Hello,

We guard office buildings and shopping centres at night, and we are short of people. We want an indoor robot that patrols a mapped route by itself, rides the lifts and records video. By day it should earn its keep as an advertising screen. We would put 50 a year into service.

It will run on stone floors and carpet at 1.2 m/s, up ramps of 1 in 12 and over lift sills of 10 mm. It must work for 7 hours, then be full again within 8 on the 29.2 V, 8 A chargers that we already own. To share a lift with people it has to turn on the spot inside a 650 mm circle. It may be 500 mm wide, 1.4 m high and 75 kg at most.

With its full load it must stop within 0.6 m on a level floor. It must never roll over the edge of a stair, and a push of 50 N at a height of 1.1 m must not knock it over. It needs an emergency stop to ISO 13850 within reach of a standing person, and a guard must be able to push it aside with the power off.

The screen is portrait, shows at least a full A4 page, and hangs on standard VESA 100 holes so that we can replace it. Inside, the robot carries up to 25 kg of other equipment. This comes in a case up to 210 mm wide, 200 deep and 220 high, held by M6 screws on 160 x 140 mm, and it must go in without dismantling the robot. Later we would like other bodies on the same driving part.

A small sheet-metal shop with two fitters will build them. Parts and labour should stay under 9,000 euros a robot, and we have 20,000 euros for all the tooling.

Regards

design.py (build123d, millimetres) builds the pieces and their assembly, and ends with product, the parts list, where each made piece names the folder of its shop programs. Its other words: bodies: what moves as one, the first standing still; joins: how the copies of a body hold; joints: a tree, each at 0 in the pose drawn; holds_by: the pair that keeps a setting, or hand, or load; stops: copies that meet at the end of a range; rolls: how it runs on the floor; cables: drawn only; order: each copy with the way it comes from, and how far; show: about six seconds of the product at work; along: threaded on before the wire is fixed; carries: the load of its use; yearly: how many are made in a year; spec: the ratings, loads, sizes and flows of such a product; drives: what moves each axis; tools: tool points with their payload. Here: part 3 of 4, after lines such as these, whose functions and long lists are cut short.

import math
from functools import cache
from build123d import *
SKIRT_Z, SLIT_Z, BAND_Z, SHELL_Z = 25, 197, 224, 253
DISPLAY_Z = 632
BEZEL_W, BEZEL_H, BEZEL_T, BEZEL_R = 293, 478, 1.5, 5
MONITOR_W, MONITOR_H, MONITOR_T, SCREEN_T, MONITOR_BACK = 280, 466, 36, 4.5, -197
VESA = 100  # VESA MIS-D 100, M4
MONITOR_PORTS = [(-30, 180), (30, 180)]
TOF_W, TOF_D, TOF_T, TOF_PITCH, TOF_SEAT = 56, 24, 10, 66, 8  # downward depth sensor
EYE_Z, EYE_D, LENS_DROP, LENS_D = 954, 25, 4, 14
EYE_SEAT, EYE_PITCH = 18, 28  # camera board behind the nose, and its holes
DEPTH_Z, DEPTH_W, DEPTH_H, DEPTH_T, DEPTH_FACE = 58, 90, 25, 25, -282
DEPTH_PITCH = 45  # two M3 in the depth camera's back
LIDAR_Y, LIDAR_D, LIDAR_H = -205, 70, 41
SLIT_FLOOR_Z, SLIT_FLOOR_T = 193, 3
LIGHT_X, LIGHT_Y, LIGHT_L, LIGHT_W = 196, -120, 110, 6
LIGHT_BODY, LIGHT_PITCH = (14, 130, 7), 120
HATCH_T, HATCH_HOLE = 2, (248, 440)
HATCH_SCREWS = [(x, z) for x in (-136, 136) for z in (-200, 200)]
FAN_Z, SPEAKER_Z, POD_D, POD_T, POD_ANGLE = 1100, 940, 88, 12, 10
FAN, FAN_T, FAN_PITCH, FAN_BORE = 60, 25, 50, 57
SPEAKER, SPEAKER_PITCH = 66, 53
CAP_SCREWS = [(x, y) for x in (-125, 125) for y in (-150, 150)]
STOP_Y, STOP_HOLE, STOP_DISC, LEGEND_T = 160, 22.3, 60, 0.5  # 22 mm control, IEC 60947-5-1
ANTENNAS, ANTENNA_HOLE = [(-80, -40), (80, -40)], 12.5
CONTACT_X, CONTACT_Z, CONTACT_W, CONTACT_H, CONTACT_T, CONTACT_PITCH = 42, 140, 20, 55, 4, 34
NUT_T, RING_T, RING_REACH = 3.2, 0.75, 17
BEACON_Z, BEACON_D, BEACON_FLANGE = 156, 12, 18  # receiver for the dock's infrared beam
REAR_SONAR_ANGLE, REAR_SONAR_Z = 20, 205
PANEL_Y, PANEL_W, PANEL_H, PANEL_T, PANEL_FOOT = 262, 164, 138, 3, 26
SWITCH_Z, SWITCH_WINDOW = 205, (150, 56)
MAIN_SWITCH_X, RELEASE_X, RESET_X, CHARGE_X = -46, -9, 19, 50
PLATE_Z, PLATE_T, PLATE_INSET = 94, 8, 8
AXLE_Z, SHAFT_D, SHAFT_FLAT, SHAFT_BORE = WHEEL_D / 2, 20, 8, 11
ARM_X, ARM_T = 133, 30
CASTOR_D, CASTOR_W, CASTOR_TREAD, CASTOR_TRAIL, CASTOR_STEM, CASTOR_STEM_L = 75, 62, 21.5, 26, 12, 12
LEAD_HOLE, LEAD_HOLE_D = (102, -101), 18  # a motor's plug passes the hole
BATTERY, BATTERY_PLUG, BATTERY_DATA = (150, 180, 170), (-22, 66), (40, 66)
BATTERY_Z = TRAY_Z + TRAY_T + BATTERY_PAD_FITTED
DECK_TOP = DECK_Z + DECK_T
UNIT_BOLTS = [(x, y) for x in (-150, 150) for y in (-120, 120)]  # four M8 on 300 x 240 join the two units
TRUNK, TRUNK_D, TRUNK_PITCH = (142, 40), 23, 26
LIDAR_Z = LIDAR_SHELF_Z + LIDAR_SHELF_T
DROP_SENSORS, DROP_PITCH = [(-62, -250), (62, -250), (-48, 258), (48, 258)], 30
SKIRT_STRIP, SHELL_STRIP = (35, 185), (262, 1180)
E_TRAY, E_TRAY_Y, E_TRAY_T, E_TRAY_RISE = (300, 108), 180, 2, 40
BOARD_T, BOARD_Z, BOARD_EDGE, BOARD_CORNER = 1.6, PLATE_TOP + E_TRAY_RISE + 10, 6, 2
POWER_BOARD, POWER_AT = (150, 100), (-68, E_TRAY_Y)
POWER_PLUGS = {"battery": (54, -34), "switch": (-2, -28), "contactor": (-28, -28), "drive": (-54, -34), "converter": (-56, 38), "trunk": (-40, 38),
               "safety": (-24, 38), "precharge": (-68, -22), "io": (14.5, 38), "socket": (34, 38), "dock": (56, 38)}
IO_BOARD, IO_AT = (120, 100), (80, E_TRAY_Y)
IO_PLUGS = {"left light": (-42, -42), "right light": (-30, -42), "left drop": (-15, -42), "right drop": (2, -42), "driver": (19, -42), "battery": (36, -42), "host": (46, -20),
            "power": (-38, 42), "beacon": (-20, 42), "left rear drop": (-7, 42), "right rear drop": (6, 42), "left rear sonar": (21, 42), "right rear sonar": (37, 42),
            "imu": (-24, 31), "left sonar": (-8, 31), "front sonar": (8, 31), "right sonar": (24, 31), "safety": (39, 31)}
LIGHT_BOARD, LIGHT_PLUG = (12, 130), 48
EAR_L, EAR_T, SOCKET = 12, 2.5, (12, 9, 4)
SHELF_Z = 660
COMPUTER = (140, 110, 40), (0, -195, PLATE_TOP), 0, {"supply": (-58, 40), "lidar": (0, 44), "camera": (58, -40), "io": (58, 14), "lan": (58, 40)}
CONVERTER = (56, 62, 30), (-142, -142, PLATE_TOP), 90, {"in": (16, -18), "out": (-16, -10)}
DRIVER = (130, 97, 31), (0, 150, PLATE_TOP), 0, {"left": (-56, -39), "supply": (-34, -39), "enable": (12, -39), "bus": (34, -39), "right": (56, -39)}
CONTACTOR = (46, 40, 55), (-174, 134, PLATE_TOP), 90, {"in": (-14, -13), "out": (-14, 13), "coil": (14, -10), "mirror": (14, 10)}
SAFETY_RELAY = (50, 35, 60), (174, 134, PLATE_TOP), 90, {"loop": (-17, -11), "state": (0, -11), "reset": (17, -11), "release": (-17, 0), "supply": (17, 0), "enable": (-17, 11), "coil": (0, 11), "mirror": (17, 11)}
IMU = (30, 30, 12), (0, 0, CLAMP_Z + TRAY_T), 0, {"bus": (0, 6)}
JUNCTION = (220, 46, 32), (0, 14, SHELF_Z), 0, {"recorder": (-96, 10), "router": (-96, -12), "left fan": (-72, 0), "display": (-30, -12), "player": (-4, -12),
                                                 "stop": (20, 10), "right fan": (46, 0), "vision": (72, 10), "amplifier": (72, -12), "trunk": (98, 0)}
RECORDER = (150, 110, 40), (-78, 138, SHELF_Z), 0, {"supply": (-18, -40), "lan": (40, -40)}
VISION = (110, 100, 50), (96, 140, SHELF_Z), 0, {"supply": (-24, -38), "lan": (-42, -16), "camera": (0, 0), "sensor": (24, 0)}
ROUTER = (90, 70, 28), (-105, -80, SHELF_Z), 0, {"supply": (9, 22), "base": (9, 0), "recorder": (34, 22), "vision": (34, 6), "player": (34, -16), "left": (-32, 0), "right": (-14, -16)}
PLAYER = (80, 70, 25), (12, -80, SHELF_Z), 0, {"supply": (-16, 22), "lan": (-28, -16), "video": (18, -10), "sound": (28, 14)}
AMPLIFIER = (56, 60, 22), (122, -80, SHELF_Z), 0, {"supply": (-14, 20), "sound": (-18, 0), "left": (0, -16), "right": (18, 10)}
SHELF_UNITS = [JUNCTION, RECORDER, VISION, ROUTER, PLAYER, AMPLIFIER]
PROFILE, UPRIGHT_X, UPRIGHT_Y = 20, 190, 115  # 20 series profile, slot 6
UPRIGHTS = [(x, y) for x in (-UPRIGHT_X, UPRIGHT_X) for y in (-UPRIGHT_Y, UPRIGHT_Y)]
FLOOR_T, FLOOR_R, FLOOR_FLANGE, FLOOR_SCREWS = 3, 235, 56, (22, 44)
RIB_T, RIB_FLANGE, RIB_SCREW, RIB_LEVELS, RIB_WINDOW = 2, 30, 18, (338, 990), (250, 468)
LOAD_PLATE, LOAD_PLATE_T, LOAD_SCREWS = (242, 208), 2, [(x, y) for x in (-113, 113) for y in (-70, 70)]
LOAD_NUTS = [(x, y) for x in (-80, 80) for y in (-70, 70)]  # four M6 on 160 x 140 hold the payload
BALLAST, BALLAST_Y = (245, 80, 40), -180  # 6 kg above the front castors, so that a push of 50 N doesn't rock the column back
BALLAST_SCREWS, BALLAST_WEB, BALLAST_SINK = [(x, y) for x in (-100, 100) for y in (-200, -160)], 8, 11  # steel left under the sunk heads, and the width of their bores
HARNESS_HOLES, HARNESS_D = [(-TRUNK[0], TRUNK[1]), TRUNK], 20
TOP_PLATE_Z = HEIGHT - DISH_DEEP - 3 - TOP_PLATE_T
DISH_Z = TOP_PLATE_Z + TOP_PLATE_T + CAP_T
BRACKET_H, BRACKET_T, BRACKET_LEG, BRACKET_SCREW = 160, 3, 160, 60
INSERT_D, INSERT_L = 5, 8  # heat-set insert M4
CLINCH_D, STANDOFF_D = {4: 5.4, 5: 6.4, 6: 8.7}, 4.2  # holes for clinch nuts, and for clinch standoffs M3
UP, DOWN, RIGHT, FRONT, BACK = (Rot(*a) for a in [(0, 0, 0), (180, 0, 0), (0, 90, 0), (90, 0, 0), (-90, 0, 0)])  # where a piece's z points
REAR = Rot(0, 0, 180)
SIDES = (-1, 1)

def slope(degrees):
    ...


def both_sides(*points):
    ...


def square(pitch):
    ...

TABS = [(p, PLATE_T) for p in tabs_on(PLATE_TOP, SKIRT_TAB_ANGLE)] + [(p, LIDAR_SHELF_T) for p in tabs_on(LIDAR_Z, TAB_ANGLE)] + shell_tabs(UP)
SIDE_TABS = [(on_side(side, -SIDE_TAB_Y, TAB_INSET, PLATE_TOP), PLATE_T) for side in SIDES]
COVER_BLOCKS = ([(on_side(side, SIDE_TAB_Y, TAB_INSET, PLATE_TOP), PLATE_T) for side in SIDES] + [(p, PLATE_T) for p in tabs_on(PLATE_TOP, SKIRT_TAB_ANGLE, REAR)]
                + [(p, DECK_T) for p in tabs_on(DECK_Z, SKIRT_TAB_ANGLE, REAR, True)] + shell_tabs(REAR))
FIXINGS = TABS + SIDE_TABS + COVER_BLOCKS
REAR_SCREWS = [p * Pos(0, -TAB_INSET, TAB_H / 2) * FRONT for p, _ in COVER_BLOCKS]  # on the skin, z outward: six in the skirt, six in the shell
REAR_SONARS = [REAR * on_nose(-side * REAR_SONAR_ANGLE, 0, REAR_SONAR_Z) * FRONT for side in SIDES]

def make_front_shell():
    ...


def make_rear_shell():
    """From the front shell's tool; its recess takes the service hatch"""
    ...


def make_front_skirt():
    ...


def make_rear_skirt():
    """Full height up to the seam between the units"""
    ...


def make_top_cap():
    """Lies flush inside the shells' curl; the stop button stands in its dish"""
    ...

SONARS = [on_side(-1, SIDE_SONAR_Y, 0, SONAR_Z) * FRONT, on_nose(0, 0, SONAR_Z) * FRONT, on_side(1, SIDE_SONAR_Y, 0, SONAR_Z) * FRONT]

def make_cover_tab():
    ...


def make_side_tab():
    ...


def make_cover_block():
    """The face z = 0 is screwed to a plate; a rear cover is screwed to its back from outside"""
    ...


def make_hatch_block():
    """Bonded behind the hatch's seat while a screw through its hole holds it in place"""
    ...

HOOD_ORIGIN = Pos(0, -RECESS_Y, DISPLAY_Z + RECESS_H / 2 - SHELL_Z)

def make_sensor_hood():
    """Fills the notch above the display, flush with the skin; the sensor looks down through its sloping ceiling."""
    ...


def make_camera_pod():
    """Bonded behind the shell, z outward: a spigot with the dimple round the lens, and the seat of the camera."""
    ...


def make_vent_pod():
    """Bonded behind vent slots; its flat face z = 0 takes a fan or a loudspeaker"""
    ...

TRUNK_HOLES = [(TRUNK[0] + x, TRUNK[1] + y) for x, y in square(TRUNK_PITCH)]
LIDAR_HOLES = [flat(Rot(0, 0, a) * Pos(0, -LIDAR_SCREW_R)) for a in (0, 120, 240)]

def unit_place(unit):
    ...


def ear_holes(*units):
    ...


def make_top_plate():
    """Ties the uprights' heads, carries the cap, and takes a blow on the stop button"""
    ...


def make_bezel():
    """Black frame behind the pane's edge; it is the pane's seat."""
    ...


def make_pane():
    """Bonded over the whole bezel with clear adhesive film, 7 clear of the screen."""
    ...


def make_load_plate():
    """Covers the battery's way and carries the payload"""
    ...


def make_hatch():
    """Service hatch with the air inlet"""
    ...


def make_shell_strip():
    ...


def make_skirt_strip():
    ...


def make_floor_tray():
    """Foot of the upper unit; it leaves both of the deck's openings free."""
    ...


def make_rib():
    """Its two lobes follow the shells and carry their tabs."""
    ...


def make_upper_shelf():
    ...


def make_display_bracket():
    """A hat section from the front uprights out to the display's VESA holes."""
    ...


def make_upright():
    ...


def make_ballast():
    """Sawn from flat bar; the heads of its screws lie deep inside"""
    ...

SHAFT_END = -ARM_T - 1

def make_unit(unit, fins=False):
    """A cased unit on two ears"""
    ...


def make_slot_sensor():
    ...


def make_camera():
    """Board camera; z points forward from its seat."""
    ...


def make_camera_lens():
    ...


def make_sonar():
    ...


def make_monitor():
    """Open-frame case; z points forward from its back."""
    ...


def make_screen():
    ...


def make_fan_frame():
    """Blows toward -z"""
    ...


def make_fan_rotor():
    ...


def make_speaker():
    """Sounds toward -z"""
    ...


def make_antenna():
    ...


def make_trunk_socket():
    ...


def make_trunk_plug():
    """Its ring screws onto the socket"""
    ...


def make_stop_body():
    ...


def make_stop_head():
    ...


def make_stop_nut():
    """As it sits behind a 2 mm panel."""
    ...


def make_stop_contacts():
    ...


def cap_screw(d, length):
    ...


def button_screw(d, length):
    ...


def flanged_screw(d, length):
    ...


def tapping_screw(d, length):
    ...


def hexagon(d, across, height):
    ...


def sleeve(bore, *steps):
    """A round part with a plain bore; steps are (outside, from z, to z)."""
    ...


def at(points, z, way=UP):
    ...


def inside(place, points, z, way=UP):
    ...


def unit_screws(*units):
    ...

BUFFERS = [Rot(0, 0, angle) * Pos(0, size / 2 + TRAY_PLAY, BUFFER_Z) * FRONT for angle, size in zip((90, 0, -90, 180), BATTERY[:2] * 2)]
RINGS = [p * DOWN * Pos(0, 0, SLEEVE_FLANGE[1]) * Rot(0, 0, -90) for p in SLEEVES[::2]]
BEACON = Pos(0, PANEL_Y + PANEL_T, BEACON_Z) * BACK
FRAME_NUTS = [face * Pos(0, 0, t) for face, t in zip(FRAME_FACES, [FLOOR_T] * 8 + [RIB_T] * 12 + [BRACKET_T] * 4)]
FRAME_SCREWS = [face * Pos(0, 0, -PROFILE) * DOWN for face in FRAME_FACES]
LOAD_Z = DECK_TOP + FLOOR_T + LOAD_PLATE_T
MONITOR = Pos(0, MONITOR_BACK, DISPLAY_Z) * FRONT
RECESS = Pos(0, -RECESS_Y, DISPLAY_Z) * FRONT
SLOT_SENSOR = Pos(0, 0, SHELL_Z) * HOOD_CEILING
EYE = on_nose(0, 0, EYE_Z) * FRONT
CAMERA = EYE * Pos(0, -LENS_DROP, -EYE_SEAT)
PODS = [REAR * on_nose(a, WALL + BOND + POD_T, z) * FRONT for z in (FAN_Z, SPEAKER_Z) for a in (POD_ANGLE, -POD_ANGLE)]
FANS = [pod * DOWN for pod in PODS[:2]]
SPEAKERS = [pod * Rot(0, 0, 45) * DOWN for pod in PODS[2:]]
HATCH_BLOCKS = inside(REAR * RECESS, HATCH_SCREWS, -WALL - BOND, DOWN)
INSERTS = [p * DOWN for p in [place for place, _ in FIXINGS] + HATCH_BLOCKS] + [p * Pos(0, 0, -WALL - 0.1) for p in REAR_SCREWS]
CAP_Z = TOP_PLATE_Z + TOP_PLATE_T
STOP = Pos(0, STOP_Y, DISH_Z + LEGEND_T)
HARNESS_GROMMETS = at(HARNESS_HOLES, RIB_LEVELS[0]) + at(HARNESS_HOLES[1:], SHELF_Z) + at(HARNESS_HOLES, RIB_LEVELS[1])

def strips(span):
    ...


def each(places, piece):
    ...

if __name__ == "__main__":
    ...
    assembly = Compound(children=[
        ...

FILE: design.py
        *each(SONARS + REAR_SONARS, make_sonar()),  # Ultrasonic sensor
        Pos(*TRUNK, DECK_TOP) * make_trunk_socket(),  # Trunk socket-1
        *each(at(TRUNK_HOLES, DECK_TOP + EAR_T), button_screw(3, 8)),  # Trunk screw
        Pos(*TRUNK, DECK_TOP) * make_trunk_plug(),  # Trunk plug-1
        Pos(0, 0, SKIRT_Z) * make_front_skirt(),  # Front skirt-1
        REAR * Pos(0, 0, SKIRT_Z) * make_rear_skirt(),  # Rear skirt-1
        *each(strips(SKIRT_STRIP), make_skirt_strip()),  # Skirt strip
        *each([p for p, _ in TABS], make_cover_tab()),  # Cover tab
        *each([p for p, _ in SIDE_TABS], make_side_tab()),  # Side tab
        *each([p for p, _ in COVER_BLOCKS], make_cover_block()),  # Cover block
        *each(HATCH_BLOCKS, make_hatch_block()),  # Hatch block
        *each(INSERTS, sleeve(4, (INSERT_D, -INSERT_L, 0))),  # Insert
        *each([p * Pos(0, 0, -t) * DOWN for p, t in FIXINGS if t == PLATE_T], flanged_screw(4, 16)),  # Skirt screw
        *each([p * Pos(0, 0, -t) * DOWN for p, t in FIXINGS if t != PLATE_T], flanged_screw(4, 12)),  # Cover screw
        *each(REAR_SCREWS, flanged_screw(4, 10)),  # Rear cover screw
        Pos(0, 0, DECK_TOP) * make_floor_tray(),  # Floor tray-1
        *each(at(UNIT_BOLTS, DECK_TOP + FLOOR_T), cap_screw(8, 16)),  # Unit bolt
        Pos(0, BALLAST_Y, DECK_TOP + FLOOR_T) * make_ballast(),  # Ballast-1
        *each(at(BALLAST_SCREWS, DECK_TOP + FLOOR_T + BALLAST_WEB), button_screw(4, 12)),  # Ballast screw
        *each(at(UPRIGHTS, DECK_TOP), make_upright()),  # Upright
        *each(FRAME_NUTS, sleeve(5, (CLINCH_D[5], -0.9, 0), (8.7, 0, 2))),  # Frame nut
        *each(FRAME_SCREWS, flanged_screw(5, 25)),  # Frame screw
        Pos(0, 0, LOAD_Z - LOAD_PLATE_T) * make_load_plate(),  # Load plate-1
        *each(at(LOAD_NUTS, LOAD_Z - LOAD_PLATE_T, DOWN), sleeve(6, (CLINCH_D[6], -0.9, 0), (11, 0, 4))),  # Load nut
        *each(at(LOAD_SCREWS, LOAD_Z), button_screw(4, 8)),  # Load plate screw
        *each([Pos(0, 0, z - RIB_T) for z in RIB_LEVELS], make_rib()),  # Rib
        Pos(0, 0, SHELF_Z - RIB_T) * make_upper_shelf(),  # Upper shelf-1
        *each(HARNESS_GROMMETS, sleeve(15, (HARNESS_D, -RIB_T, 0), (25, 0, 2), (25, -RIB_T - 2, -RIB_T))),  # Harness grommet
        *each(at(ear_holes(*SHELF_UNITS), SHELF_Z - RIB_T, DOWN) + at(CAP_SCREWS, TOP_PLATE_Z, DOWN), sleeve(4, (CLINCH_D[4], -0.9, 0), (7.9, 0, 2))),  # Clinch nut

        unit_place(JUNCTION) * make_unit(JUNCTION),  # Junction box-1
        unit_place(RECORDER) * make_unit(RECORDER),  # Recorder-1
        unit_place(VISION) * make_unit(VISION, [1]),  # Vision computer-1
        unit_place(ROUTER) * make_unit(ROUTER),  # Router-1
        unit_place(PLAYER) * make_unit(PLAYER),  # Signage player-1
        unit_place(AMPLIFIER) * make_unit(AMPLIFIER),  # Amplifier-1
        *each(unit_screws(*SHELF_UNITS), button_screw(4, 8)),  # Shelf unit screw
        Pos(0, 0, TOP_PLATE_Z) * make_top_plate(),  # Top plate-1
        *each(at(UPRIGHTS, CAP_Z), button_screw(5, 12)),  # Top screw
        Pos(0, MONITOR_BACK, DISPLAY_Z) * make_display_bracket(),  # Display bracket-1
        MONITOR * make_monitor(),  # Display-1
        MONITOR * make_screen(),  # Display screen-1
        *each(inside(MONITOR, square(VESA), -BRACKET_T, DOWN), button_screw(4, 8)),  # Display screw
        Pos(0, 0, SHELL_Z) * make_front_shell(),  # Front shell-1
        *each(strips(SHELL_STRIP), make_shell_strip()),  # Shell strip
        RECESS * make_bezel(),  # Bezel-1
        RECESS * Pos(0, 0, BEZEL_T) * make_pane(),  # Pane-1
        Pos(0, 0, SHELL_Z) * HOOD_ORIGIN * make_sensor_hood(),  # Sensor hood-1
        SLOT_SENSOR * make_slot_sensor(),  # Slot sensor-1
        *each(inside(SLOT_SENSOR, both_sides((TOF_PITCH / 2, 0)), TOF_T), tapping_screw(2.2, 6.5)),  # Sensor screw
        EYE * make_camera_pod(),  # Camera pod-1
        CAMERA * make_camera(),  # Camera-1
        CAMERA * make_camera_lens(),  # Camera lens-1
        *each(inside(CAMERA, square(EYE_PITCH)[::3], -1.6, DOWN), tapping_screw(2.2, 6.5)),  # Camera screw
        REAR * Pos(0, 0, SHELL_Z) * make_rear_shell(),  # Rear shell-1
        *each(PODS, make_vent_pod()),  # Vent pod
        *each(FANS, make_fan_frame()),  # Fan frame
        *each(FANS, make_fan_rotor()),  # Fan rotor
        *each([p for fan in FANS for p in inside(fan, square(FAN_PITCH), FAN_T)], tapping_screw(2.9, 32)),  # Fan screw
        *each(SPEAKERS, make_speaker()),  # Speaker
        *each([p for speaker in SPEAKERS for p in inside(speaker, square(SPEAKER_PITCH), 2)], tapping_screw(2.9, 9.5)),  # Speaker screw
        REAR * RECESS * make_hatch(),  # Hatch-1
        *each(inside(REAR * RECESS, HATCH_SCREWS, HATCH_T), button_screw(4, 12)),  # Hatch screw
        Pos(0, 0, CAP_Z) * make_top_cap(),  # Top cap-1
        *each(at(CAP_SCREWS, DISH_Z), button_screw(4, 8)),  # Cap screw
        *each(at(ANTENNAS, DISH_Z), make_antenna()),  # Antenna
        *each(at(ANTENNAS, CAP_Z, DOWN), hexagon(12, 17, 4)),  # Antenna nut
        STOP * sleeve(STOP_HOLE, (STOP_DISC, -LEGEND_T, 0)),  # Stop legend-1
        STOP * make_stop_body(),  # Stop button body-1
        STOP * make_stop_head(),  # Stop button head-1
        Pos(0, STOP_Y, CAP_Z + 2) * make_stop_nut(),  # Stop button nut-1
        STOP * make_stop_contacts(),  # Stop button contacts-1
    ])


# ---------------------------------------------------------------- cables
def cable(d, finish, *corners):
    """A cable along straight runs, its corners rounded to four diameters."""
    line = [Vector(c) for c in corners]
    runs = [b - a for a, b in zip(line, line[1:])]
    wanted = [0, *(4 * d * slope(u.get_angle(v) / 2) for u, v in zip(runs, runs[1:])), 0]
    fit = [min(1, run.length / max(a + b, 0.01)) for run, a, b in zip(runs, wanted, wanted[1:])]
    cut = [w * min(fit[max(i - 1, 0):i + 1]) for i, w in enumerate(wanted)]
    through = []
    for start, run, a, b in zip(line, runs, cut, cut[1:]):
        way = run.normalized()
        for along in (a, run.length - b)[:1 + (run.length - a - b > 1)]:
            through.append(["base", [round(v, 1) for v in start + way * along], [round(v, 3) for v in way]])
    return {"d": d, "finish": finish + " rubber", "through": through}


def arch(d, finish, a, z, *rest):
    """Up from a to height z, by way of corners (x, y) or (x, y, z), and straight down or up into the last point."""
    corners = [(a[0], a[1], z)]
    for corner in rest[:-1]:
        corners.append((*corner, corners[-1][2])[:3])
    return cable(d, finish, a, *corners, (*rest[-1][:2], corners[-1][2]), rest[-1])


def port(unit, name):
    return tuple((unit_place(unit) * Pos(*unit[3][name], unit[0][2] + SOCKET[2] - 2)).position)


def power(name):
    return POWER_AT[0] + POWER_PLUGS[name][0], POWER_AT[1] + POWER_PLUGS[name][1], BOARD_Z + BOARD_T


def io(name):
    return IO_AT[0] + IO_PLUGS[name][0], IO_AT[1] + IO_PLUGS[name][1], BOARD_Z + BOARD_T


def over(point, z):
    return point[0], point[1], z


def beside(point, x=0, y=0):
    return point[0] + x, point[1] + y, point[2]


def into_panel(x, deep, z=SWITCH_Z):
    return (x, PANEL_Y - deep - 26, z), (x, PANEL_Y + PANEL_T - deep, z)


def trunk(x, y):
    return TRUNK[0] + x, TRUNK[1] + y, DECK_TOP - 12


def from_hub(side, name, d, shift, *corners):
    """Out of the motor's shaft, forward in a slack loop under the plate, up through the grommet, and on by the corners."""
    x, y, low = side * LEAD_HOLE[0], LEAD_HOLE[1] + shift, AXLE_Z - 22 + shift
    lead = cable(d, "black", (side * 93, -58, low), (x, y, low), (x, y, 140 - shift), *corners)
    lead["through"][:1] = [[name + " arm", [side * (ARM_X + ARM_T / 2 + SHAFT_END + 3), -shift, AXLE_Z], [-side, 0, 0]],
                           [name + " arm", [side * 92, -26 - shift, AXLE_Z - 11], [0, -0.92, -0.39]]]
    return lead


def to_top(finish, start, z, side, shift, *rest):
    """From the shelf up through the upper rib's grommet."""
    x, y = side * TRUNK[0] + shift[0], TRUNK[1] + shift[1]
    return cable(3, finish, start, over(start, z), (x, y, z), (x, y, rest[0][2]), *rest)


def behind(place, *points):
    return [tuple((place * Pos(*p)).position) for p in points]


# Supply rails
#   25.6 V, 30 A: battery (30 Ah, own protection, thermistor and gauge) > power board J1 > main fuse F1 > main switch J2 > bus; single cores of 4 mm2
#   25.6 V, 20 A running, 30 A peak: bus > contactor J3 > J4 > motor driver, in 4 mm2; one lead to each hub motor carries phases (15 A peak), Hall sensors, encoder and brake
#   19 V, 3.5 A: bus > F2 > J5 > converter > navigation computer, which feeds the lidar and the depth camera by USB
#   12 V, 8 A: bus > F3 > J6 > trunk > converter in the junction box > display, player, recorder, router, amplifier, both fans, vision computer; this feeds the camera and the slot sensor by USB
#   25.6 V, 1 A: bus > F4 > J7 safety relay, J9 IO board > both light boards
#   5 V, 1 A: regulator on the power board > J9 > IO board > five ultrasonic, four drop, the dock and the inertial sensors
#   29.2 V, 8 A: charging socket J10 or contacts J11 > ideal diodes > F5 > battery. J9 tells the IO board which inlet is live, and it lets no wheel turn while the socket is
# On patrol it draws an estimated 103 W: computers, display, sensors and fans 65, brakes, relays and lights 15, converters' loss 7, wheels 16. The battery's 730 usable Wh last 7 h.
# Left switched on at its dock it takes 3.2 A of the 8, and the rest refills 28.5 Ah in 6 h.
# Data: router > LAN to recorder, player, vision computer, and through the trunk to the navigation computer > USB, with a TVS array at its socket > IO board > RS-485 to motor driver and battery gauge
# On the IO board, leads that carry a supply end in JST XH plugs; the two RS-485 leads and the safety relay's state lead end in JST PH
# Stop circuit: stop button, two channels > junction box > trunk > safety relay, with the brake release's switch in the loop. One output drops the contactor, the other the driver's enable; both brakes close.
# The relay resets only if the contactor's mirror contact has closed, and only as the panel button is let go; while that is held, its second pole precharges the driver through J8.
# Each brake holds 7 N m, and the driver slows a wheel with no more; it speeds up at 0.8 m/s2, and keeps the peak torque for sills.
BATTERY_TOP, POLE = BATTERY_Z + BATTERY[2], 3.6  # half the pitch of an XT60 plug
CABLES = [
    *[lead for side, finish, pole in zip(SIDES, ("black", "red"), ("out", "in")) for lead in (
        arch(4.5, finish, beside((*BATTERY_PLUG, BATTERY_TOP + 3), side * POLE), 233 + 3 * side, beside(power("battery"), 0, side * POLE)),
        cable(4.5, "red", beside(power("switch"), side * POLE), over(beside(power("switch"), side * POLE), SWITCH_Z), *into_panel(MAIN_SWITCH_X + side * POLE, 30)),
        arch(4.5, "red", beside(power("contactor"), side * POLE), 204 + 3 * side, port(CONTACTOR, pole)),
        arch(4.5, finish, beside(power("drive"), 0, side * POLE), 186 + 3 * side, beside(port(DRIVER, "supply"), 2.3 * side)))],
    *[lead for side, name in zip(SIDES, ("left", "right")) for lead in (
        from_hub(side, name, 6, 2.2, (side * 109, -40, 140), (side * 109, 100, 168), over(port(DRIVER, name), 168), port(DRIVER, name)),
        from_hub(side, name, 4, -3.2, (side * 109, -40, 147), (side * 109, 104, 198), (6 + 3 * side, 116, SWITCH_Z), (6 + 3 * side, 170, SWITCH_Z), *into_panel(RELEASE_X + 2.2 * side, 28)))],  # lead, and the brake's release cable
    arch(4, "red", power("converter"), 180, (-146, 170), (-115, 90), (-124, -70, 164), port(CONVERTER, "in")),
    arch(4, "red", port(CONVERTER, "out"), 166, port(COMPUTER, "supply")),
    arch(4, "red", power("trunk"), 218, (100, 104), (106, TRUNK[1]), trunk(-5, 0)),
    arch(3, "red", power("safety"), 212, port(SAFETY_RELAY, "supply")),
    *[arch(3, "yellow", port(SAFETY_RELAY, name), z, port(CONTACTOR, name)) for name, z in (("coil", 226), ("mirror", 222))],
    arch(3, "yellow", port(SAFETY_RELAY, "enable"), 192, (100, 120), port(DRIVER, "enable")),
    arch(3, "yellow", port(SAFETY_RELAY, "loop"), 222, trunk(4, 4)),
    cable(3, "yellow", port(SAFETY_RELAY, "release"), over(port(SAFETY_RELAY, "release"), SWITCH_Z - 4), *into_panel(RELEASE_X, 28, SWITCH_Z - 4)),
    cable(3, "yellow", port(SAFETY_RELAY, "reset"), over(port(SAFETY_RELAY, "reset"), SWITCH_Z), *into_panel(RESET_X + 3, 28)),
    cable(3, "red", power("precharge"), over(power("precharge"), SWITCH_Z - 9), *into_panel(RESET_X - 3, 28)),
    arch(3, "yellow", port(SAFETY_RELAY, "state"), 186, (150, 160), io("safety")),
    cable(5, "red", power("socket"), over(power("socket"), 190), (10, 200, 190), *into_panel(CHARGE_X, 20)),
    *[cable(3, finish, *behind(ring, (RING_REACH, 0, 1.65), (RING_REACH + 5, 0, 1.65)), (side * CONTACT_X, 244, 160), (side * CONTACT_X, 244, 184),
            over(beside(power("dock"), 2 * side), 184), beside(power("dock"), 2 * side)) for side, finish, ring in zip(SIDES, ("red", "black"), RINGS)],
    arch(4, "red", power("io"), 177, io("power")),
    arch(4, "grey", io("host"), 190, (115, 90), (115, -100, 168), port(COMPUTER, "io")),
    arch(3, "grey", io("driver"), 180, port(DRIVER, "bus")),
    arch(3, "grey", (*BATTERY_DATA, BATTERY_TOP + 1), 229, io("battery")),
    arch(2.5, "grey", port(IMU, "bus"), 240, io("imu")),
    cable(2.5, "grey", *behind(BEACON, (0, 0, -14), (0, 0, -26)), (0, 239, 180), over(io("beacon"), 180), io("beacon")),
    *[lead for side, name, z in ((-1, "left", 176), (1, "right", 172)) for lead in (
        cable(3, "grey", io(name + " drop"), over(io(name + " drop"), z), (side * 104, 104, z), (side * 104, -150, 170), (side * 80, -200, 170), (side * 62, -270, 170), (side * 62, -270, 84), (side * 62, DROP_SENSORS[0][1] - 9, 84)),
        cable(3, "grey", (side * (DROP_SENSORS[-1][0] + 11), 258, 85), (side * 90, 258, 85), (side * 90, 258, z + 14), over(io(name + " rear drop"), z + 14), io(name + " rear drop")),
        cable(3, "grey", *behind(REAR_SONARS[side > 0], (0, 0, -14), (0, 0, -60)), over(io(name + " rear sonar"), REAR_SONAR_Z), io(name + " rear sonar")))],
    *[arch(4, "blue", io(name + " light"), z, (side * 120, 100), (side * 120, LIGHT_Y + LIGHT_PLUG, 164), (side * LIGHT_X, LIGHT_Y + LIGHT_PLUG, SLIT_FLOOR_Z - LIGHT_BODY[2] - BOARD_T))
      for side, name, z in ((-1, "left", 183), (1, "right", 187))],
    cable(3, "grey", *behind(SONARS[1], (0, 0, -14), (0, 0, -60)), (0, -170, 238), (0, -100, 238), (70, -100, 238), (108, -60, 238), (108, 100, 238), over(io("front sonar"), 238), io("front sonar")),
    *[cable(3, "grey", *behind(SONARS[side + 1], (0, 0, -14), (0, 0, -30)), (side * 194, -40, 238), (side * 204, -8, 238), (side * 170, 70, 233), (side * 110, 100, 233), over(io(name + " sonar"), 233), io(name + " sonar"))
      for side, name in ((-1, "left"), (1, "right"))],
    cable(3, "black", (0, LIDAR_Y + LIDAR_D / 2 - 2, LIDAR_Z + 7), (0, -110, LIDAR_Z + 7), (0, -110, 160), over(port(COMPUTER, "lidar"), 160), port(COMPUTER, "lidar")),
    cable(3, "black", (DEPTH_W / 2, -269, DEPTH_Z), (57, -269, DEPTH_Z), (57, -269, 160), over(port(COMPUTER, "camera"), 160), port(COMPUTER, "camera")),
    arch(4, "blue", port(COMPUTER, "lan"), 162, (108, -100, 158), (128, -20, 160), (130, 0, 208), trunk(3, -5)),
    arch(7, "black", (TRUNK[0] - 2.6, TRUNK[1], DECK_TOP + 54), SHELF_Z + 80, (104, 76), (66, 50), port(JUNCTION, "trunk")),
    arch(5, "blue", (TRUNK[0] + 3.6, TRUNK[1], DECK_TOP + 54), SHELF_Z + 100, port(ROUTER, "base")),
    *[arch(3, "red", port(JUNCTION, name), SHELF_Z + 60, port(unit, "supply")) for name, unit in (("recorder", RECORDER), ("router", ROUTER), ("player", PLAYER), ("amplifier", AMPLIFIER))],
    arch(3, "red", port(JUNCTION, "vision"), SHELF_Z + 70, port(VISION, "supply")),
    *[arch(4, "blue", port(ROUTER, name), SHELF_Z + z, port(unit, "lan")) for name, unit, z in (("recorder", RECORDER, 70), ("vision", VISION, 80), ("player", PLAYER, 52))],
    arch(3, "grey", port(PLAYER, "sound"), SHELF_Z + 46, port(AMPLIFIER, "sound")),
    *[cable(d, finish, start, over(start, SHELF_Z + 90), (x, -165, SHELF_Z + 90), (x, -165, DISPLAY_Z + z), (x, MONITOR_BACK + 2, DISPLAY_Z + z))
      for d, finish, start, (x, z) in zip((3, 5), ("red", "black"), (port(JUNCTION, "display"), port(PLAYER, "video")), MONITOR_PORTS)],
    cable(3, "black", port(VISION, "camera"), over(port(VISION, "camera"), SHELF_Z + 120), (170, -UPRIGHT_Y, SHELF_Z + 120), (170, -UPRIGHT_Y, EYE_Z - LENS_DROP), *behind(CAMERA, (0, 0, -50), (0, 0, -7))),
    cable(3, "black", port(VISION, "sensor"), over(port(VISION, "sensor"), SHELF_Z + 110), (175, -UPRIGHT_Y, SHELF_Z + 110), (175, -UPRIGHT_Y, 900), *behind(SLOT_SENSOR, (0, 50, 18), (0, 0, 24), (0, 0, TOF_T))),
    to_top("yellow", port(JUNCTION, "stop"), SHELF_Z + 130, 1, (-3, 3), (0, STOP_Y, 1100), *behind(STOP, (0, 0, -47))),
    *[to_top("red", port(JUNCTION, name + " fan"), SHELF_Z + 106, side, (3, 3), *behind(fan, (20, -FAN / 2 + 2, 70), (20, -FAN / 2 + 2, FAN_T))) for side, name, fan in zip(SIDES, ("left", "right"), FANS)],
    *[cable(4, "grey", port(AMPLIFIER, name), over(port(AMPLIFIER, name), SHELF_Z + z), (side * 172, UPRIGHT_Y, SHELF_Z + z), (side * 172, UPRIGHT_Y, SPEAKER_Z), *behind(speaker, (0, 0, 70), (0, 0, 33)))
      for side, name, z, speaker in zip(SIDES, ("left", "right"), (160, 140), SPEAKERS)],
    *[to_top("black", port(ROUTER, name), SHELF_Z + z, side, (-3, -3), (x, y, 1130), (x, y, DISH_Z - 12)) for side, name, z, (x, y) in zip(SIDES, ("left", "right"), (90, 150), ANTENNAS)],
]


# ---------------------------------------------------------------- product
def copies(name, last, first=1):
    return [f"{name}-{i}" for i in range(first, last + 1)]


def made(name, material, finish, **more):
    return {name: {"folder": name.lower().replace(" ", "_"), "material": material, "finish": finish, **more}}


def bought(name, what, material, finish, grams, *threads, **more):
    return {name: {"bought": what, "material": material, "finish": finish, "grams": grams, **({"threads": list(threads)} if threads else {}), **more}}


def standard(what, *names, **more):
    return {name: {"bought": what, **more} for name in names}


def thread(d, pitch, a, b, point=(0, 0), male=False):
    return {"male": male, "d": d, "pitch": pitch, "from": [*point, a], "to": [*point, b]}


def put(names, way, travel=60):
    return {"put": [names] if isinstance(names, str) else names, "from": [round(v, 4) for v in way], "travel": travel}


def by_path(name, *moves):
    return {"put": [name], "path": [list(move) for move in moves]}


def along(place, sign=1):
    return place.z_axis.direction * sign


def aside(name, first, *steps):
    """A group that is built on the bench."""
    return {"group": name, "steps": [{"put": first if isinstance(first, list) else [first]}, *steps]}


def by_side(name, last, first, ways, travel=30):
    return [put(copy, way, travel) for copy, way in zip(copies(name, last, first), ways)]


ABOVE, BELOW, AHEAD, ASTERN = (0, 0, 1), (0, 0, -1), (0, -1, 0), (0, 1, 0)
INSERTED = copies("Cover tab", len(TABS)) + copies("Side tab", len(SIDE_TABS)) + copies("Cover block", len(COVER_BLOCKS)) + copies("Hatch block", len(HATCH_BLOCKS))
INSERT_HOSTS = INSERTED + copies("Cover block", len(COVER_BLOCKS))
TAB_HOSTS = (["Front skirt-1"] * 4 + ["Front shell-1"] * 6 + ["Front skirt-1"] * 2  # what each tab is bonded to, or each block screwed to
             + ["Bottom plate-1"] * 4 + ["Top deck-1"] * 2 + ["Rib-1"] * 2 + ["Rib-2"] * 2 + ["Top plate-1"] * 2 + ["Rear shell-1"] * 4)
FIXING_SCREWS = [f"{'Skirt' if t == PLATE_T else 'Cover'} screw-{sum((u == PLATE_T) == (t == PLATE_T) for _, u in FIXINGS[:n])}" for n, (_, t) in enumerate(FIXINGS, 1)]
BAND_INSERTS = {name: [f"Band insert-{n}" for n in numbers] for name, numbers in (("Left band", (3, 5)), ("Centre band", (1, 2)), ("Right band", (4, 6)))}
HUB_FIXED, HUB_TURNING = ["stator", "winding", "brake"], ["rotor", "tyre", "inner bearing", "outer bearing"]
HUB = "hub motor 170 x 50, 24 V 200 W, 7 N m, with 4096-line encoder and spring brake with cable release"
CASTOR = "polyurethane twin-wheel castor 75 with ball swivel, stem M12 x 12, 75 kg"
RELEASE = "pull-and-twist locking handle M16 for two Bowden cables, 12 mm stroke, with 2 NC switch"
STOP_BUTTON = "emergency stop button 22 mm, 40 mm head, twist release, 2 NC"
FAN_NAME = "fan 60 mm with closed corners, 12 V 1.8 W"
MONITOR_NAME = "open-frame monitor 19.5 inch, VESA 100, 12 V 15 W"
STEEL, SHEET, FREE_CUTTING = "mild steel S235", "aluminium 5052-H32", "free-cutting steel 11SMnPb30"
WHITE, COATED = "white plastic", "dark grey paint"


def hub(parts, n):
    return [f"Hub motor {part}-{n}" for part in parts]


def tab_groups(host):
    return [aside(copy.lower(), copy, *[put(f"Insert-{i + 1}", along(INSERTS[i]), 12) for i, name in enumerate(INSERT_HOSTS) if name == copy]) for copy, on in zip(INSERTED, TAB_HOSTS) if on == host]


def fitted_tabs(host, way, travel=300):
    return [put("@" + copy.lower(), way, travel) for copy, on in zip(INSERTED, TAB_HOSTS) if on == host]


def cover_screws(host):
    numbers = [i for i in range(len(FIXINGS)) if TAB_HOSTS[i] == host]
    return [put(FIXING_SCREWS[i:i + 2], along(INSERTS[i]), 18) for i in numbers[::2]]


def rear_screws(first):
    return by_side("Rear cover screw", first + 5, first, [along(place) for place in REAR_SCREWS[first - 1:]])


def frame_parts(name, first, sign):
    """Two on the left, then two on the right; from outside (sign 1) or inside (-1)."""
    return [put(copies(name, first + i + 1, first + i), (sign * side, 0, 0), 30) for i, side in zip((0, 2), SIDES)]


# Screws into steel and aluminium are set with medium thread-locker; those in or beside plastics stay dry.
# A frame screw's flange spans the upright's slot to the roots of its lips; it is tightened to 2.5 N m.
ORDER = [
    {"put": ["Bottom plate-1"]},
    put(copies("Stop pad", 2), BELOW), put(copies("Stop pad", 4, 3) + copies("Lead grommet", 2), ABOVE),
    aside("battery tray", "Battery tray-1", put("Battery pad-1", ABOVE, 100), *[by_path(f"Battery buffer-{n}", 5 * along(place), (0, 0, 80)) for n, place in enumerate(BUFFERS, 1)]),
    put("@battery tray", ABOVE, 200), put(copies("Battery tray screw", 2), ABOVE), put(copies("Pivot block", 2), BELOW), put(copies("Pivot block screw", 8), ABOVE),
    *[step for n, side in enumerate(SIDES, 1) for step in (
        aside(f"arm {n}", f"Swing arm-{n}", *by_side("Pivot bush", 2 * n, 2 * n - 1, [(-1, 0, 0), (1, 0, 0)])), put(f"@arm {n}", ABOVE, 100),
        put(f"Pivot pin-{n}", (side, 0, 0), 130), put(f"Pivot clip-{n}", BELOW), put(hub(HUB_FIXED + HUB_TURNING, n), BELOW, 150))],
    put(copies("Axle cap", 2), BELOW, 100), put(copies("Axle screw", 4), BELOW, 100),
    aside("depth camera", "Camera bracket-1", put(["Depth camera-1", "Depth camera glass-1"], AHEAD), put(copies("Depth camera screw", 2), ASTERN)),
    put("@depth camera", BELOW, 100), put(copies("Drop sensor", 4), BELOW, 100), put(copies("Camera bracket screw", 2) + copies("Drop sensor screw", 8), BELOW, 100),
    put(["Navigation computer-1", "Converter-1", "Motor driver-1", "Contactor-1", "Safety relay-1"], ABOVE, 150), put(copies("Base unit screw", 10), ABOVE, 150),
    put(copies("Tray standoff", 4) + copies("Deck post", 4) + copies("Shelf post", 4), ABOVE, 150), put(copies("Standoff screw", 4) + copies("Post foot screw", 8), BELOW, 100),
    *tab_groups("Bottom plate-1"), *fitted_tabs("Bottom plate-1", ABOVE, 150), *cover_screws("Bottom plate-1"),
    *[put([f"Castor mount-{n}", f"Castor hood-{n}", *copies("Castor wheel", 2 * n, 2 * n - 1)], BELOW, 100) for n in range(1, 5)],
    aside("tray", "Electronics tray-1", put(copies("Board standoff", 8), BELOW)), put("@tray", ABOVE, 150), put(copies("Tray screw", 4), ABOVE, 150),
    put(["Power board-1", "IO board-1"], ABOVE, 150), put(copies("Board screw", 8), ABOVE, 150),
    aside("contacts", "Contact block-1", put(copies("Contact sleeve", 4), AHEAD), put(copies("Charging contact", 2), ASTERN), put(copies("Contact screw", 4), ASTERN),
          put(copies("Ring terminal", 2), AHEAD), put(copies("Contact nut", 4), AHEAD)),
    aside("panel", "Switch panel-1", put(["Main switch-1", "Panel button-1", "Charging socket-1", "Dock sensor-1"], ASTERN), put(["Brake release body-1", "Brake release handle-1"], ASTERN),
          put(["Main switch nut-1", "Dock sensor nut-1", *copies("Panel nut", 3)], AHEAD), put("@contacts", ASTERN), put(copies("Block screw", 4), AHEAD)),
    put("@panel", ABOVE, 160), put(copies("Panel screw", 4), ABOVE, 160),
    put("Battery-1", ABOVE, 220),
    aside("clamp", "Battery clamp-1", put(copies("Sensor stud", 2), BELOW, 130), put("Inertial sensor-1", ABOVE), put(copies("Sensor nut", 2), ABOVE), put("Battery pad-2", BELOW, 130)),
    put("@clamp", ABOVE, 160), put(copies("Battery clamp screw", 4), ABOVE, 160),
    aside("lidar", "Lidar shelf-1", put(["Lidar-1", *copies("Floor standoff", 6)], ABOVE), put(copies("Lidar screw", 3) + copies("Floor screw", 6), BELOW)),
    put("@lidar", ABOVE, 100), put(copies("Post screw", 4), ABOVE, 100),
    aside("slit floor", "Slit floor-1", put("Lidar collar-1", ABOVE), put(copies("Light bar", 2), BELOW), put(copies("Light board", 2), BELOW), put(copies("Light screw", 4), BELOW)),
    put("@slit floor", ABOVE, 100), put(copies("Floor screw", 10, 7), ABOVE, 100),
    *[aside(name.lower(), name + "-1", put(f"Ultrasonic sensor-{n}", along(place, -1)), put(inserts, ABOVE)) for n, ((name, inserts), place) in enumerate(zip(BAND_INSERTS.items(), SONARS), 1)],
    *tab_groups("Top deck-1"),
    aside("deck", "Top deck-1", *fitted_tabs("Top deck-1", BELOW, 30), *cover_screws("Top deck-1"), put(copies("Deck bush", 4), BELOW), put(["Trunk socket-1", *copies("Locating pin", 2)], ABOVE), put(copies("Trunk screw", 4), ABOVE),
          put(copies("Slit wall", 2), BELOW), put(copies("Wall screw", 4), BELOW), *[put(f"@{name} band", BELOW) for name in ("left", "centre", "right")], put(copies("Band screw", 6), ABOVE)),
    put("@deck", ABOVE, 100), put(copies("Post screw", 8, 5), ABOVE),
    *tab_groups("Front skirt-1"), aside("front skirt", "Front skirt-1", *fitted_tabs("Front skirt-1", ASTERN), *by_side("Skirt strip", 2, 1, [(1, 0, 0), (-1, 0, 0)])),
    put("@front skirt", AHEAD, 320), *cover_screws("Front skirt-1"),
    aside("rear skirt", "Rear skirt-1", *by_side("Ultrasonic sensor", 5, 4, [along(place, -1) for place in REAR_SONARS])), put("@rear skirt", ASTERN, 320), *rear_screws(1),
    aside("floor", "Floor tray-1", *frame_parts("Frame nut", 1, -1), *frame_parts("Frame nut", 5, -1), put("Ballast-1", ABOVE), put(copies("Ballast screw", 4), ABOVE)),
    *tab_groups("Rib-1"), aside("lower rib", "Rib-1", *frame_parts("Frame nut", 9, -1), put(copies("Harness grommet", 2), ABOVE), *fitted_tabs("Rib-1", BELOW, 30), *cover_screws("Rib-1")),
    *tab_groups("Rib-2"), aside("upper rib", "Rib-2", *frame_parts("Frame nut", 17, -1), put(copies("Harness grommet", 5, 4), ABOVE), *fitted_tabs("Rib-2", ABOVE, 30), *cover_screws("Rib-2")),
    aside("shelf", "Upper shelf-1", *frame_parts("Frame nut", 13, -1), put(copies("Clinch nut", 12), BELOW),
          put(["Harness grommet-3", "Junction box-1", "Recorder-1", "Vision computer-1", "Router-1", "Signage player-1", "Amplifier-1"], ABOVE), put(copies("Shelf unit screw", 12), ABOVE)),
    *tab_groups("Top plate-1"), aside("top plate", "Top plate-1", put(copies("Clinch nut", 16, 13), BELOW), *fitted_tabs("Top plate-1", BELOW, 30), *cover_screws("Top plate-1")),
    aside("display", "Display bracket-1", put(copies("Frame nut", 24, 21), AHEAD), put(["Display-1", "Display screen-1"], AHEAD), put(copies("Display screw", 4), ASTERN, 100)),
    aside("upper frame", "@floor", put(copies("Upright", 2), (-1, 0, 0)), put(copies("Upright", 4, 3), (1, 0, 0)), *frame_parts("Frame screw", 1, 1), *frame_parts("Frame screw", 5, 1),
          put("@lower rib", ABOVE, 900), *frame_parts("Frame screw", 9, 1), put("@display", AHEAD, 200), put(copies("Frame screw", 24, 21), ASTERN, 30),
          put("@shelf", ABOVE, 600), *frame_parts("Frame screw", 13, 1), put("@upper rib", ABOVE, 300), *frame_parts("Frame screw", 17, 1),
          put("@top plate", ABOVE), put(copies("Top screw", 4), ABOVE)),
    put("@upper frame", ABOVE), *[by_path(f"Unit bolt-{n}", (0, 0, 30), (0, 2 * y, 0)) for n, (_, y) in enumerate(UNIT_BOLTS, 1)], by_path("Trunk plug-1", (0, 0, 20), (0, 300, 0)),
    aside("load plate", "Load plate-1", put(copies("Load nut", 4), BELOW)), by_path("@load plate", (0, 0, 200), (0, 400, 0)), put(copies("Load plate screw", 4), ABOVE, 200),
    aside("hood", "Sensor hood-1", put("Slot sensor-1", along(SLOT_SENSOR)), put(copies("Sensor screw", 2), along(SLOT_SENSOR))),
    aside("camera", "Camera pod-1", put(["Camera-1", "Camera lens-1"], ASTERN), put(copies("Camera screw", 2), ASTERN)),
    *tab_groups("Front shell-1"),
    aside("front shell", "Front shell-1", *fitted_tabs("Front shell-1", ASTERN), put("@hood", ASTERN, 300), put("@camera", ASTERN, 300), *by_side("Shell strip", 2, 1, [(1, 0, 0), (-1, 0, 0)]),
          put("Bezel-1", AHEAD), put("Pane-1", AHEAD)),
    put("@front shell", AHEAD, 320), *cover_screws("Front shell-1"),
    *[aside(f"{name.lower()} {n}", f"Vent pod-{pod}", put([f"{part}-{n}" for part in parts], along(PODS[pod - 1], -1)), put(copies(name + " screw", 4 * n, 4 * n - 3), along(PODS[pod - 1], -1)))
      for name, parts, first in (("Fan", ["Fan frame", "Fan rotor"], 1), ("Speaker", ["Speaker"], 3)) for n, pod in enumerate((first, first + 1), 1)],
    *tab_groups("Rear shell-1"),
    aside("rear shell", "Rear shell-1", *fitted_tabs("Rear shell-1", AHEAD), *[put("@" + name, AHEAD, 300) for name in ("fan 1", "fan 2", "speaker 1", "speaker 2")]),
    put("@rear shell", ASTERN, 320), *rear_screws(7),
    aside("cap", "Top cap-1", put([*copies("Antenna", 2), "Stop legend-1"], ABOVE), put(["Stop button body-1", "Stop button head-1"], ABOVE), put(copies("Antenna nut", 2), BELOW),
          put("Stop button nut-1", BELOW), put("Stop button contacts-1", BELOW)),
    put("@cap", ABOVE, 100), put(copies("Cap screw", 4), ABOVE), put("Hatch-1", ASTERN), put(copies("Hatch screw", 4), ASTERN),
]

product = {
    "name": "Security patrol and signage robot",
    "yearly": 50,
    "pieces": {
        **made("Front shell", "ABS", WHITE), **made("Rear shell", "ABS", WHITE), **made("Top cap", "ABS", WHITE), **made("Front skirt", "ABS", WHITE), **made("Rear skirt", "ABS", WHITE),
        **made("Centre band", "PETG", "white paint"), **made("Left band", "PETG", "white paint"), **made("Right band", "PETG", "white paint"),
        **made("Cover tab", "ABS", WHITE), **made("Side tab", "ABS", WHITE), **made("Cover block", "ABS", WHITE), **made("Hatch block", "ABS", WHITE), **made("Vent pod", "ABS", "black plastic"),
        **made("Shell strip", "ABS", WHITE), **made("Skirt strip", "ABS", WHITE), **made("Hatch", SHEET, "white paint"),
        **made("Bezel", "acrylic", "black plastic"), **made("Pane", "acrylic", "clear"), **made("Slit floor", "acrylic", "#10141c plastic"),
        **made("Sensor hood", "resin", WHITE), **made("Camera pod", "resin", WHITE), **made("Lidar collar", "ABS", "#a8b0bc plastic"), **made("Light bar", "resin", "#30b4ff plastic"),
        **made("Contact block", "ABS", "light grey plastic"), **made("Charging contact", "brass C260", "nickel"), **made("Contact sleeve", "brass C360", "nickel"),
        **made("Bottom plate", STEEL, COATED), **made("Battery tray", STEEL, COATED), **made("Battery clamp", STEEL, COATED), **made("Switch panel", STEEL, COATED),
        **made("Battery pad", "foam", "black rubber"), **made("Battery buffer", "ABS", "black plastic"), **made("Load plate", STEEL, COATED),
        **made("Top deck", SHEET, "black anodised aluminium"), **made("Slit wall", SHEET, "black anodised aluminium"),
        **made("Lidar shelf", SHEET, "aluminium"), **made("Electronics tray", SHEET, "aluminium"), **made("Camera bracket", SHEET, "aluminium"),
        **made("Swing arm", "steel C45", "zinc steel"), **made("Axle cap", "steel C45", "zinc steel"), **made("Pivot block", "steel C45", "zinc steel"),
        **made("Pivot pin", "stainless steel 303", "stainless steel"),
        **made("Deck post", FREE_CUTTING, "zinc steel"), **made("Shelf post", FREE_CUTTING, "zinc steel"), **made("Deck bush", "stainless steel 303", "stainless steel"),
        **made("Locating pin", "stainless steel 303", "stainless steel"),
        **made("Floor tray", STEEL, COATED), **made("Ballast", STEEL, COATED), **made("Rib", SHEET, "aluminium"), **made("Upper shelf", SHEET, "aluminium"), **made("Top plate", SHEET, "aluminium"),
        **made("Display bracket", SHEET, "aluminium"), **made("Upright", "aluminium 6063-T6", "aluminium"),
        **made("Power board", "FR4", "green plastic"), **made("IO board", "FR4", "green plastic"), **made("Light board", "FR4", WHITE),
        **bought("Hub motor stator", HUB, "steel", "steel", 1500), **bought("Hub motor winding", HUB, "copper", "copper", 450), **bought("Hub motor brake", HUB, "steel", "blackened steel", 600),
        **bought("Hub motor rotor", HUB, "aluminium", "aluminium", 1300), **bought("Hub motor tyre", HUB, "rubber", "black rubber", 330),
        **bought("Hub motor inner bearing", HUB, "steel", "steel", 80), **bought("Hub motor outer bearing", HUB, "steel", "steel", 45),
        **bought("Castor mount", CASTOR, "zinc steel", "zinc steel", 95, thread(CASTOR_STEM, 1.75, 0, CASTOR_STEM_L, male=True)),

        **bought("Castor hood", CASTOR, "pa6", "black plastic", 85), **bought("Castor wheel", CASTOR, "polyurethane", "grey plastic", 105),
        **bought("Pivot bush", "flanged plain bush 16 x 18 x 12, flange 24, plastic", "filled pa6 with solid lubricant", "dark grey plastic", 1.3),
        **bought("Lead grommet", "slit cable bushing for an 18 mm hole, bore 12, 8 mm panel", "rubber", "black rubber", 2),
        **bought("Harness grommet", "rubber grommet for a 20 mm hole, 20 x 15, 2 mm panel", "rubber", "black rubber", 2, flexible=True),
        **bought("Battery", "LiFePO4 battery pack 25.6 V 30 Ah with protection board, thermistor, RS-485 gauge and carrying handle", "abs", "#24508c plastic", 6800),
        **bought("Navigation computer", "fanless computer 19 V 15 W", "aluminium", "black anodised aluminium", 1100),
        **bought("Converter", "DC-DC converter 18-36 V to 19 V, 3.5 A", "aluminium", "aluminium", 180),
        **bought("Motor driver", "two-channel servo driver 20-36 V, 15 A a channel, 30 A peak, with brake outputs and enable input", "aluminium", "black anodised aluminium", 450),
        **bought("Contactor", "DC contactor 50 A with mirror contact, coil 18-32 V", "pa6", "black plastic", 220),
        **bought("Safety relay", "two-channel safety relay 20-30 V with monitored reset and feedback input", "pa6", "yellow plastic", 150),
        **bought("Inertial sensor", "inertial sensor, 6 axes, 5 V", "aluminium", "red paint", 25),
        **bought("Lidar", "lidar scanner 270 degrees, 5 V 2.5 W", "pc", "black plastic", 190, *[thread(3, 0.5, 0, 7, p) for p in LIDAR_HOLES]),
        **bought("Depth camera", "stereo depth camera 90 x 25 x 25, USB 5 V 2 W", "aluminium", "aluminium", 68, *[thread(3, 0.5, -DEPTH_T, 5 - DEPTH_T, p) for p in both_sides((DEPTH_PITCH / 2, 0))]),
        **bought("Depth camera glass", "stereo depth camera 90 x 25 x 25, USB 5 V 2 W", "glass", "#38505c plastic", 4),
        **bought("Slot sensor", "time-of-flight depth sensor 56 x 24, USB 5 V 2 W", "abs", "black plastic", 25),
        **bought("Camera", "board camera 36 x 36 with M12 lens, USB 5 V 1 W", "aluminium", "aluminium", 22), **bought("Camera lens", "board camera 36 x 36 with M12 lens, USB 5 V 1 W", "glass", "#28384c plastic", 1),
        **bought("Ultrasonic sensor", "ultrasonic range sensor 12 mm, 5 V", "abs", "light grey plastic", 6), **bought("Drop sensor", "infrared range sensor 5 V", "abs", "black plastic", 6),
        **bought("Main switch", "rotary battery switch M22, 48 V 50 A", "pa6", "red plastic", 45, thread(22, 1, -12, 0, male=True)),
        **bought("Main switch nut", "panel nut M22 x 1", "brass", "nickel", 6, thread(22, 1, 0, 4)),
        **bought("Panel button", "panel push button 16 mm, momentary, 2 poles, 24 V 3 A", "stainless steel", "stainless steel", 14, thread(16, 1, -12, 0, male=True)),
        **bought("Charging socket", "circular panel socket M16, 2 poles, 13 A", "zinc", "nickel", 12, thread(16, 1, -12, 0, male=True)),
        **bought("Brake release body", RELEASE, "zinc", "nickel", 40, thread(16, 1, -12, 0, male=True)), **bought("Brake release handle", RELEASE, "steel", "yellow plastic", 15),
        **bought("Dock sensor", "infrared docking receiver M12, 5 V", "pc", "black plastic", 6, thread(BEACON_D, 1, -12, 0, male=True)), **bought("Dock sensor nut", "panel nut M12 x 1", "brass", "nickel", 4, thread(BEACON_D, 1, 0, 4)),
        **bought("Panel nut", "panel nut M16 x 1", "brass", "nickel", 3, thread(16, 1, 0, 3)),
        **bought("Ring terminal", "insulated crimp eye for an M4 screw, 1.5 mm2", "copper, tinned", "tin", 0.6),
        **bought("Trunk socket", "circular flange socket M23, hybrid: 8 poles 9 A and shielded Ethernet", "zinc", "nickel", 50, thread(TRUNK_D, 1, 7, 18, male=True)),
        **bought("Trunk plug", "circular cable plug M23, hybrid: 8 poles 9 A and shielded Ethernet", "zinc", "nickel", 70, thread(TRUNK_D, 1, 7, 18)),
        **bought("Tray standoff", "hexagon standoff M4 x 40, female-female, 7 across flats, brass", "brass", "brass", 13, thread(4, 0.7, 0, 12), thread(4, 0.7, E_TRAY_RISE, E_TRAY_RISE - 12)),
        **bought("Floor standoff", "hexagon standoff M3 x 15, female-female, 5.5 across flats, brass", "brass", "brass", 3, thread(3, 0.5, 0, 7.5), thread(3, 0.5, 15, 7.5)),
        **{name: entry for label, length in (("Skirt screw", 16), ("Cover screw", 12), ("Rear cover screw", 10))  # ISO 7380-2
           for name, entry in bought(label, f"flanged button head socket screw M4 x {length}", "steel", "zinc steel", 1.8, thread(4, 0.7, -length, 0, male=True)).items()},
        **bought("Frame screw", "flanged button head socket screw M5 x 25", "steel", "zinc steel", 4.6, thread(5, 0.8, -25, 0, male=True)),  # ISO 7380-2
        **bought("Display", MONITOR_NAME, "steel", "black paint", 2900, *[thread(4, 0.7, 0, 9, p) for p in square(VESA)]), **bought("Display screen", MONITOR_NAME, "glass", "#b4ccf0 plastic", 900),
        **bought("Junction box", "DC-DC converter 18-36 V to 12 V, 8 A, with fused junction terminals", "aluminium", "grey paint", 520),
        **bought("Recorder", "network video recorder with solid-state disk, 12 V 6 W", "steel", "black paint", 850), **bought("Vision computer", "vision computer 12 V 10 W", "aluminium", "black anodised aluminium", 750),
        **bought("Router", "wireless router with four LAN sockets, 12 V 4 W", "steel", "dark grey paint", 260), **bought("Signage player", "signage player 12 V 4 W", "abs", "black plastic", 180),
        **bought("Amplifier", "stereo amplifier 2 x 5 W, 12 V", "aluminium", "aluminium", 90),
        **bought("Fan frame", FAN_NAME, "pbt, glass-filled", "black plastic", 38), **bought("Fan rotor", FAN_NAME, "pbt, glass-filled", "dark grey plastic", 26),
        **bought("Speaker", "loudspeaker 66 mm with square flange, 8 ohm 5 W", "zinc steel", "black paint", 138),
        **bought("Antenna", "puck antenna 40 mm, 2.4 and 5 GHz, M12 stud", "abs", WHITE, 30, thread(12, 1, -12, 0, male=True)), **bought("Antenna nut", "panel nut M12 x 1", "brass", "nickel", 4, thread(12, 1, 0, 4)),
        **bought("Stop legend", "emergency stop legend disc 60 mm for a 22 mm control", "pvc", "yellow plastic", 2),
        **bought("Stop button body", STOP_BUTTON, "pa6", "black plastic", 14, thread(22, 1.5, -13, -0.5, male=True)), **bought("Stop button head", STOP_BUTTON, "pa6", "red plastic", 14),
        **bought("Stop button nut", STOP_BUTTON, "pa6", "grey plastic", 4, thread(22, 1.5, -8, -2)), **bought("Stop button contacts", STOP_BUTTON, "pa6", "grey plastic", 28),
        **standard("FOOT 12x3", "Stop pad"), **standard("DIN6799 12", "Pivot clip"), **standard("INSERT M4x8", "Insert", "Band insert"),
        **standard("CLINCH M4", "Clinch nut"), **standard("CLINCH M5", "Frame nut"), **standard("CLINCH M6", "Load nut"),
        **standard("STANDOFF M3x10", "Board standoff"), **standard("STUD M4x10", "Sensor stud"), **standard("ISO10511 M4", "Sensor nut"), **standard("ISO4032 M4", "Contact nut"),
        **standard("ISO4762 M8x16", "Unit bolt"), **standard("ISO4762 M6x20", "Axle screw", "Pivot block screw", "Post foot screw"), **standard("ISO4762 M6x16", "Post screw"),
        **standard("ISO4762 M6x8", "Battery tray screw"), **standard("ISO4762 M6x10", "Battery clamp screw"), **standard("ISO10642 M4x25", "Contact screw"),
        **standard("ISO7380 M5x12", "Top screw"),
        **standard("ISO7380 M4x8", "Camera bracket screw", "Base unit screw", "Panel screw", "Shelf unit screw", "Display screw", "Cap screw", "Load plate screw"),
        **standard("ISO7380 M4x12", "Tray screw", "Hatch screw", "Band screw", "Ballast screw"), **standard("ISO7380 M4x16", "Standoff screw"),
        **standard("ISO7380 M3x6", "Depth camera screw", "Board screw", "Wall screw"), **standard("ISO7380 M3x8", "Drop sensor screw", "Lidar screw", "Trunk screw"), **standard("ISO7380 M3x8", "Floor screw", finish="blackened steel"),
        **standard("TAPPING 2.2x6.5", "Light screw", "Sensor screw", "Camera screw"), **standard("TAPPING 2.9x9.5", "Block screw", "Speaker screw"), **standard("TAPPING 2.9x32", "Fan screw"),
    },
    "bodies": {
        "base": ["Bottom plate-1"],
        **{f"{name} arm": [f"Swing arm-{n}", f"Axle cap-{n}", f"Castor mount-{n + 2}", *copies("Pivot bush", 2 * n, 2 * n - 1), *copies("Axle screw", 2 * n, 2 * n - 1), *hub(HUB_FIXED, n)] for n, name in enumerate(("left", "right"), 1)},
        **{f"{name} wheel": hub(HUB_TURNING, n) for n, name in enumerate(("left", "right"), 1)},
        **{f"castor {n}": [f"Castor hood-{n}"] for n in range(1, 5)},
        **{f"castor wheel {n}": [f"Castor wheel-{n}"] for n in range(1, 9)},
        **{f"fan {n}": [f"Fan rotor-{n}"] for n in (1, 2)},
        "stop button": ["Stop button head-1"],
        "brake release": ["Brake release handle-1"],
    },
    "joins": [
        *[[copy, cover, "glue"] for copy, cover in zip(INSERTED, TAB_HOSTS) if not copy.startswith("Cover block")],
        *[[copy, name + "-1", "press"] for name, inserts in BAND_INSERTS.items() for copy in inserts],
        *[[f"Insert-{n}", copy, "press"] for n, copy in enumerate(INSERT_HOSTS, 1)],
        *[[copy, host, "glue"] for host, names in {
            "Front shell-1": ["Bezel-1", "Sensor hood-1", "Camera pod-1", *copies("Shell strip", 2)], "Bezel-1": ["Pane-1"], "Camera-1": ["Camera lens-1"], "Rear shell-1": copies("Vent pod", 4), "Front skirt-1": copies("Skirt strip", 2),
            "Slit floor-1": ["Lidar collar-1", *copies("Light bar", 2)], "Bottom plate-1": copies("Stop pad", 4), "Battery tray-1": ["Battery pad-1", *copies("Battery buffer", 4)], "Battery clamp-1": ["Battery pad-2"],
            "Left band-1": ["Ultrasonic sensor-1"], "Centre band-1": ["Ultrasonic sensor-2"], "Right band-1": ["Ultrasonic sensor-3"], "Rear skirt-1": copies("Ultrasonic sensor", 5, 4)}.items() for copy in names],
        *[[copy, host, "press"] for host, names in {
            "Swing arm-1": copies("Pivot bush", 2), "Swing arm-2": copies("Pivot bush", 4, 3), "Top deck-1": copies("Deck bush", 4) + copies("Locating pin", 2),
            "Battery clamp-1": copies("Sensor stud", 2), "Electronics tray-1": copies("Board standoff", 8), "Top plate-1": copies("Clinch nut", 16, 13), "Load plate-1": copies("Load nut", 4),
            "Floor tray-1": copies("Frame nut", 8), "Rib-1": copies("Frame nut", 12, 9), "Upper shelf-1": copies("Clinch nut", 12) + copies("Frame nut", 16, 13),
            "Rib-2": copies("Frame nut", 20, 17), "Display bracket-1": copies("Frame nut", 24, 21)}.items() for copy in names],
        *[[copy, host, "snap"] for host, names in {
            "Bottom plate-1": copies("Lead grommet", 2), "Rib-1": copies("Harness grommet", 2), "Upper shelf-1": ["Harness grommet-3"], "Rib-2": copies("Harness grommet", 5, 4),
            "Pivot pin-1": ["Pivot clip-1"], "Pivot pin-2": ["Pivot clip-2"]}.items() for copy in names],
        *[[f"Hub motor stator-{n}", f"Axle cap-{n}", "clamp"] for n in (1, 2)],
    ],
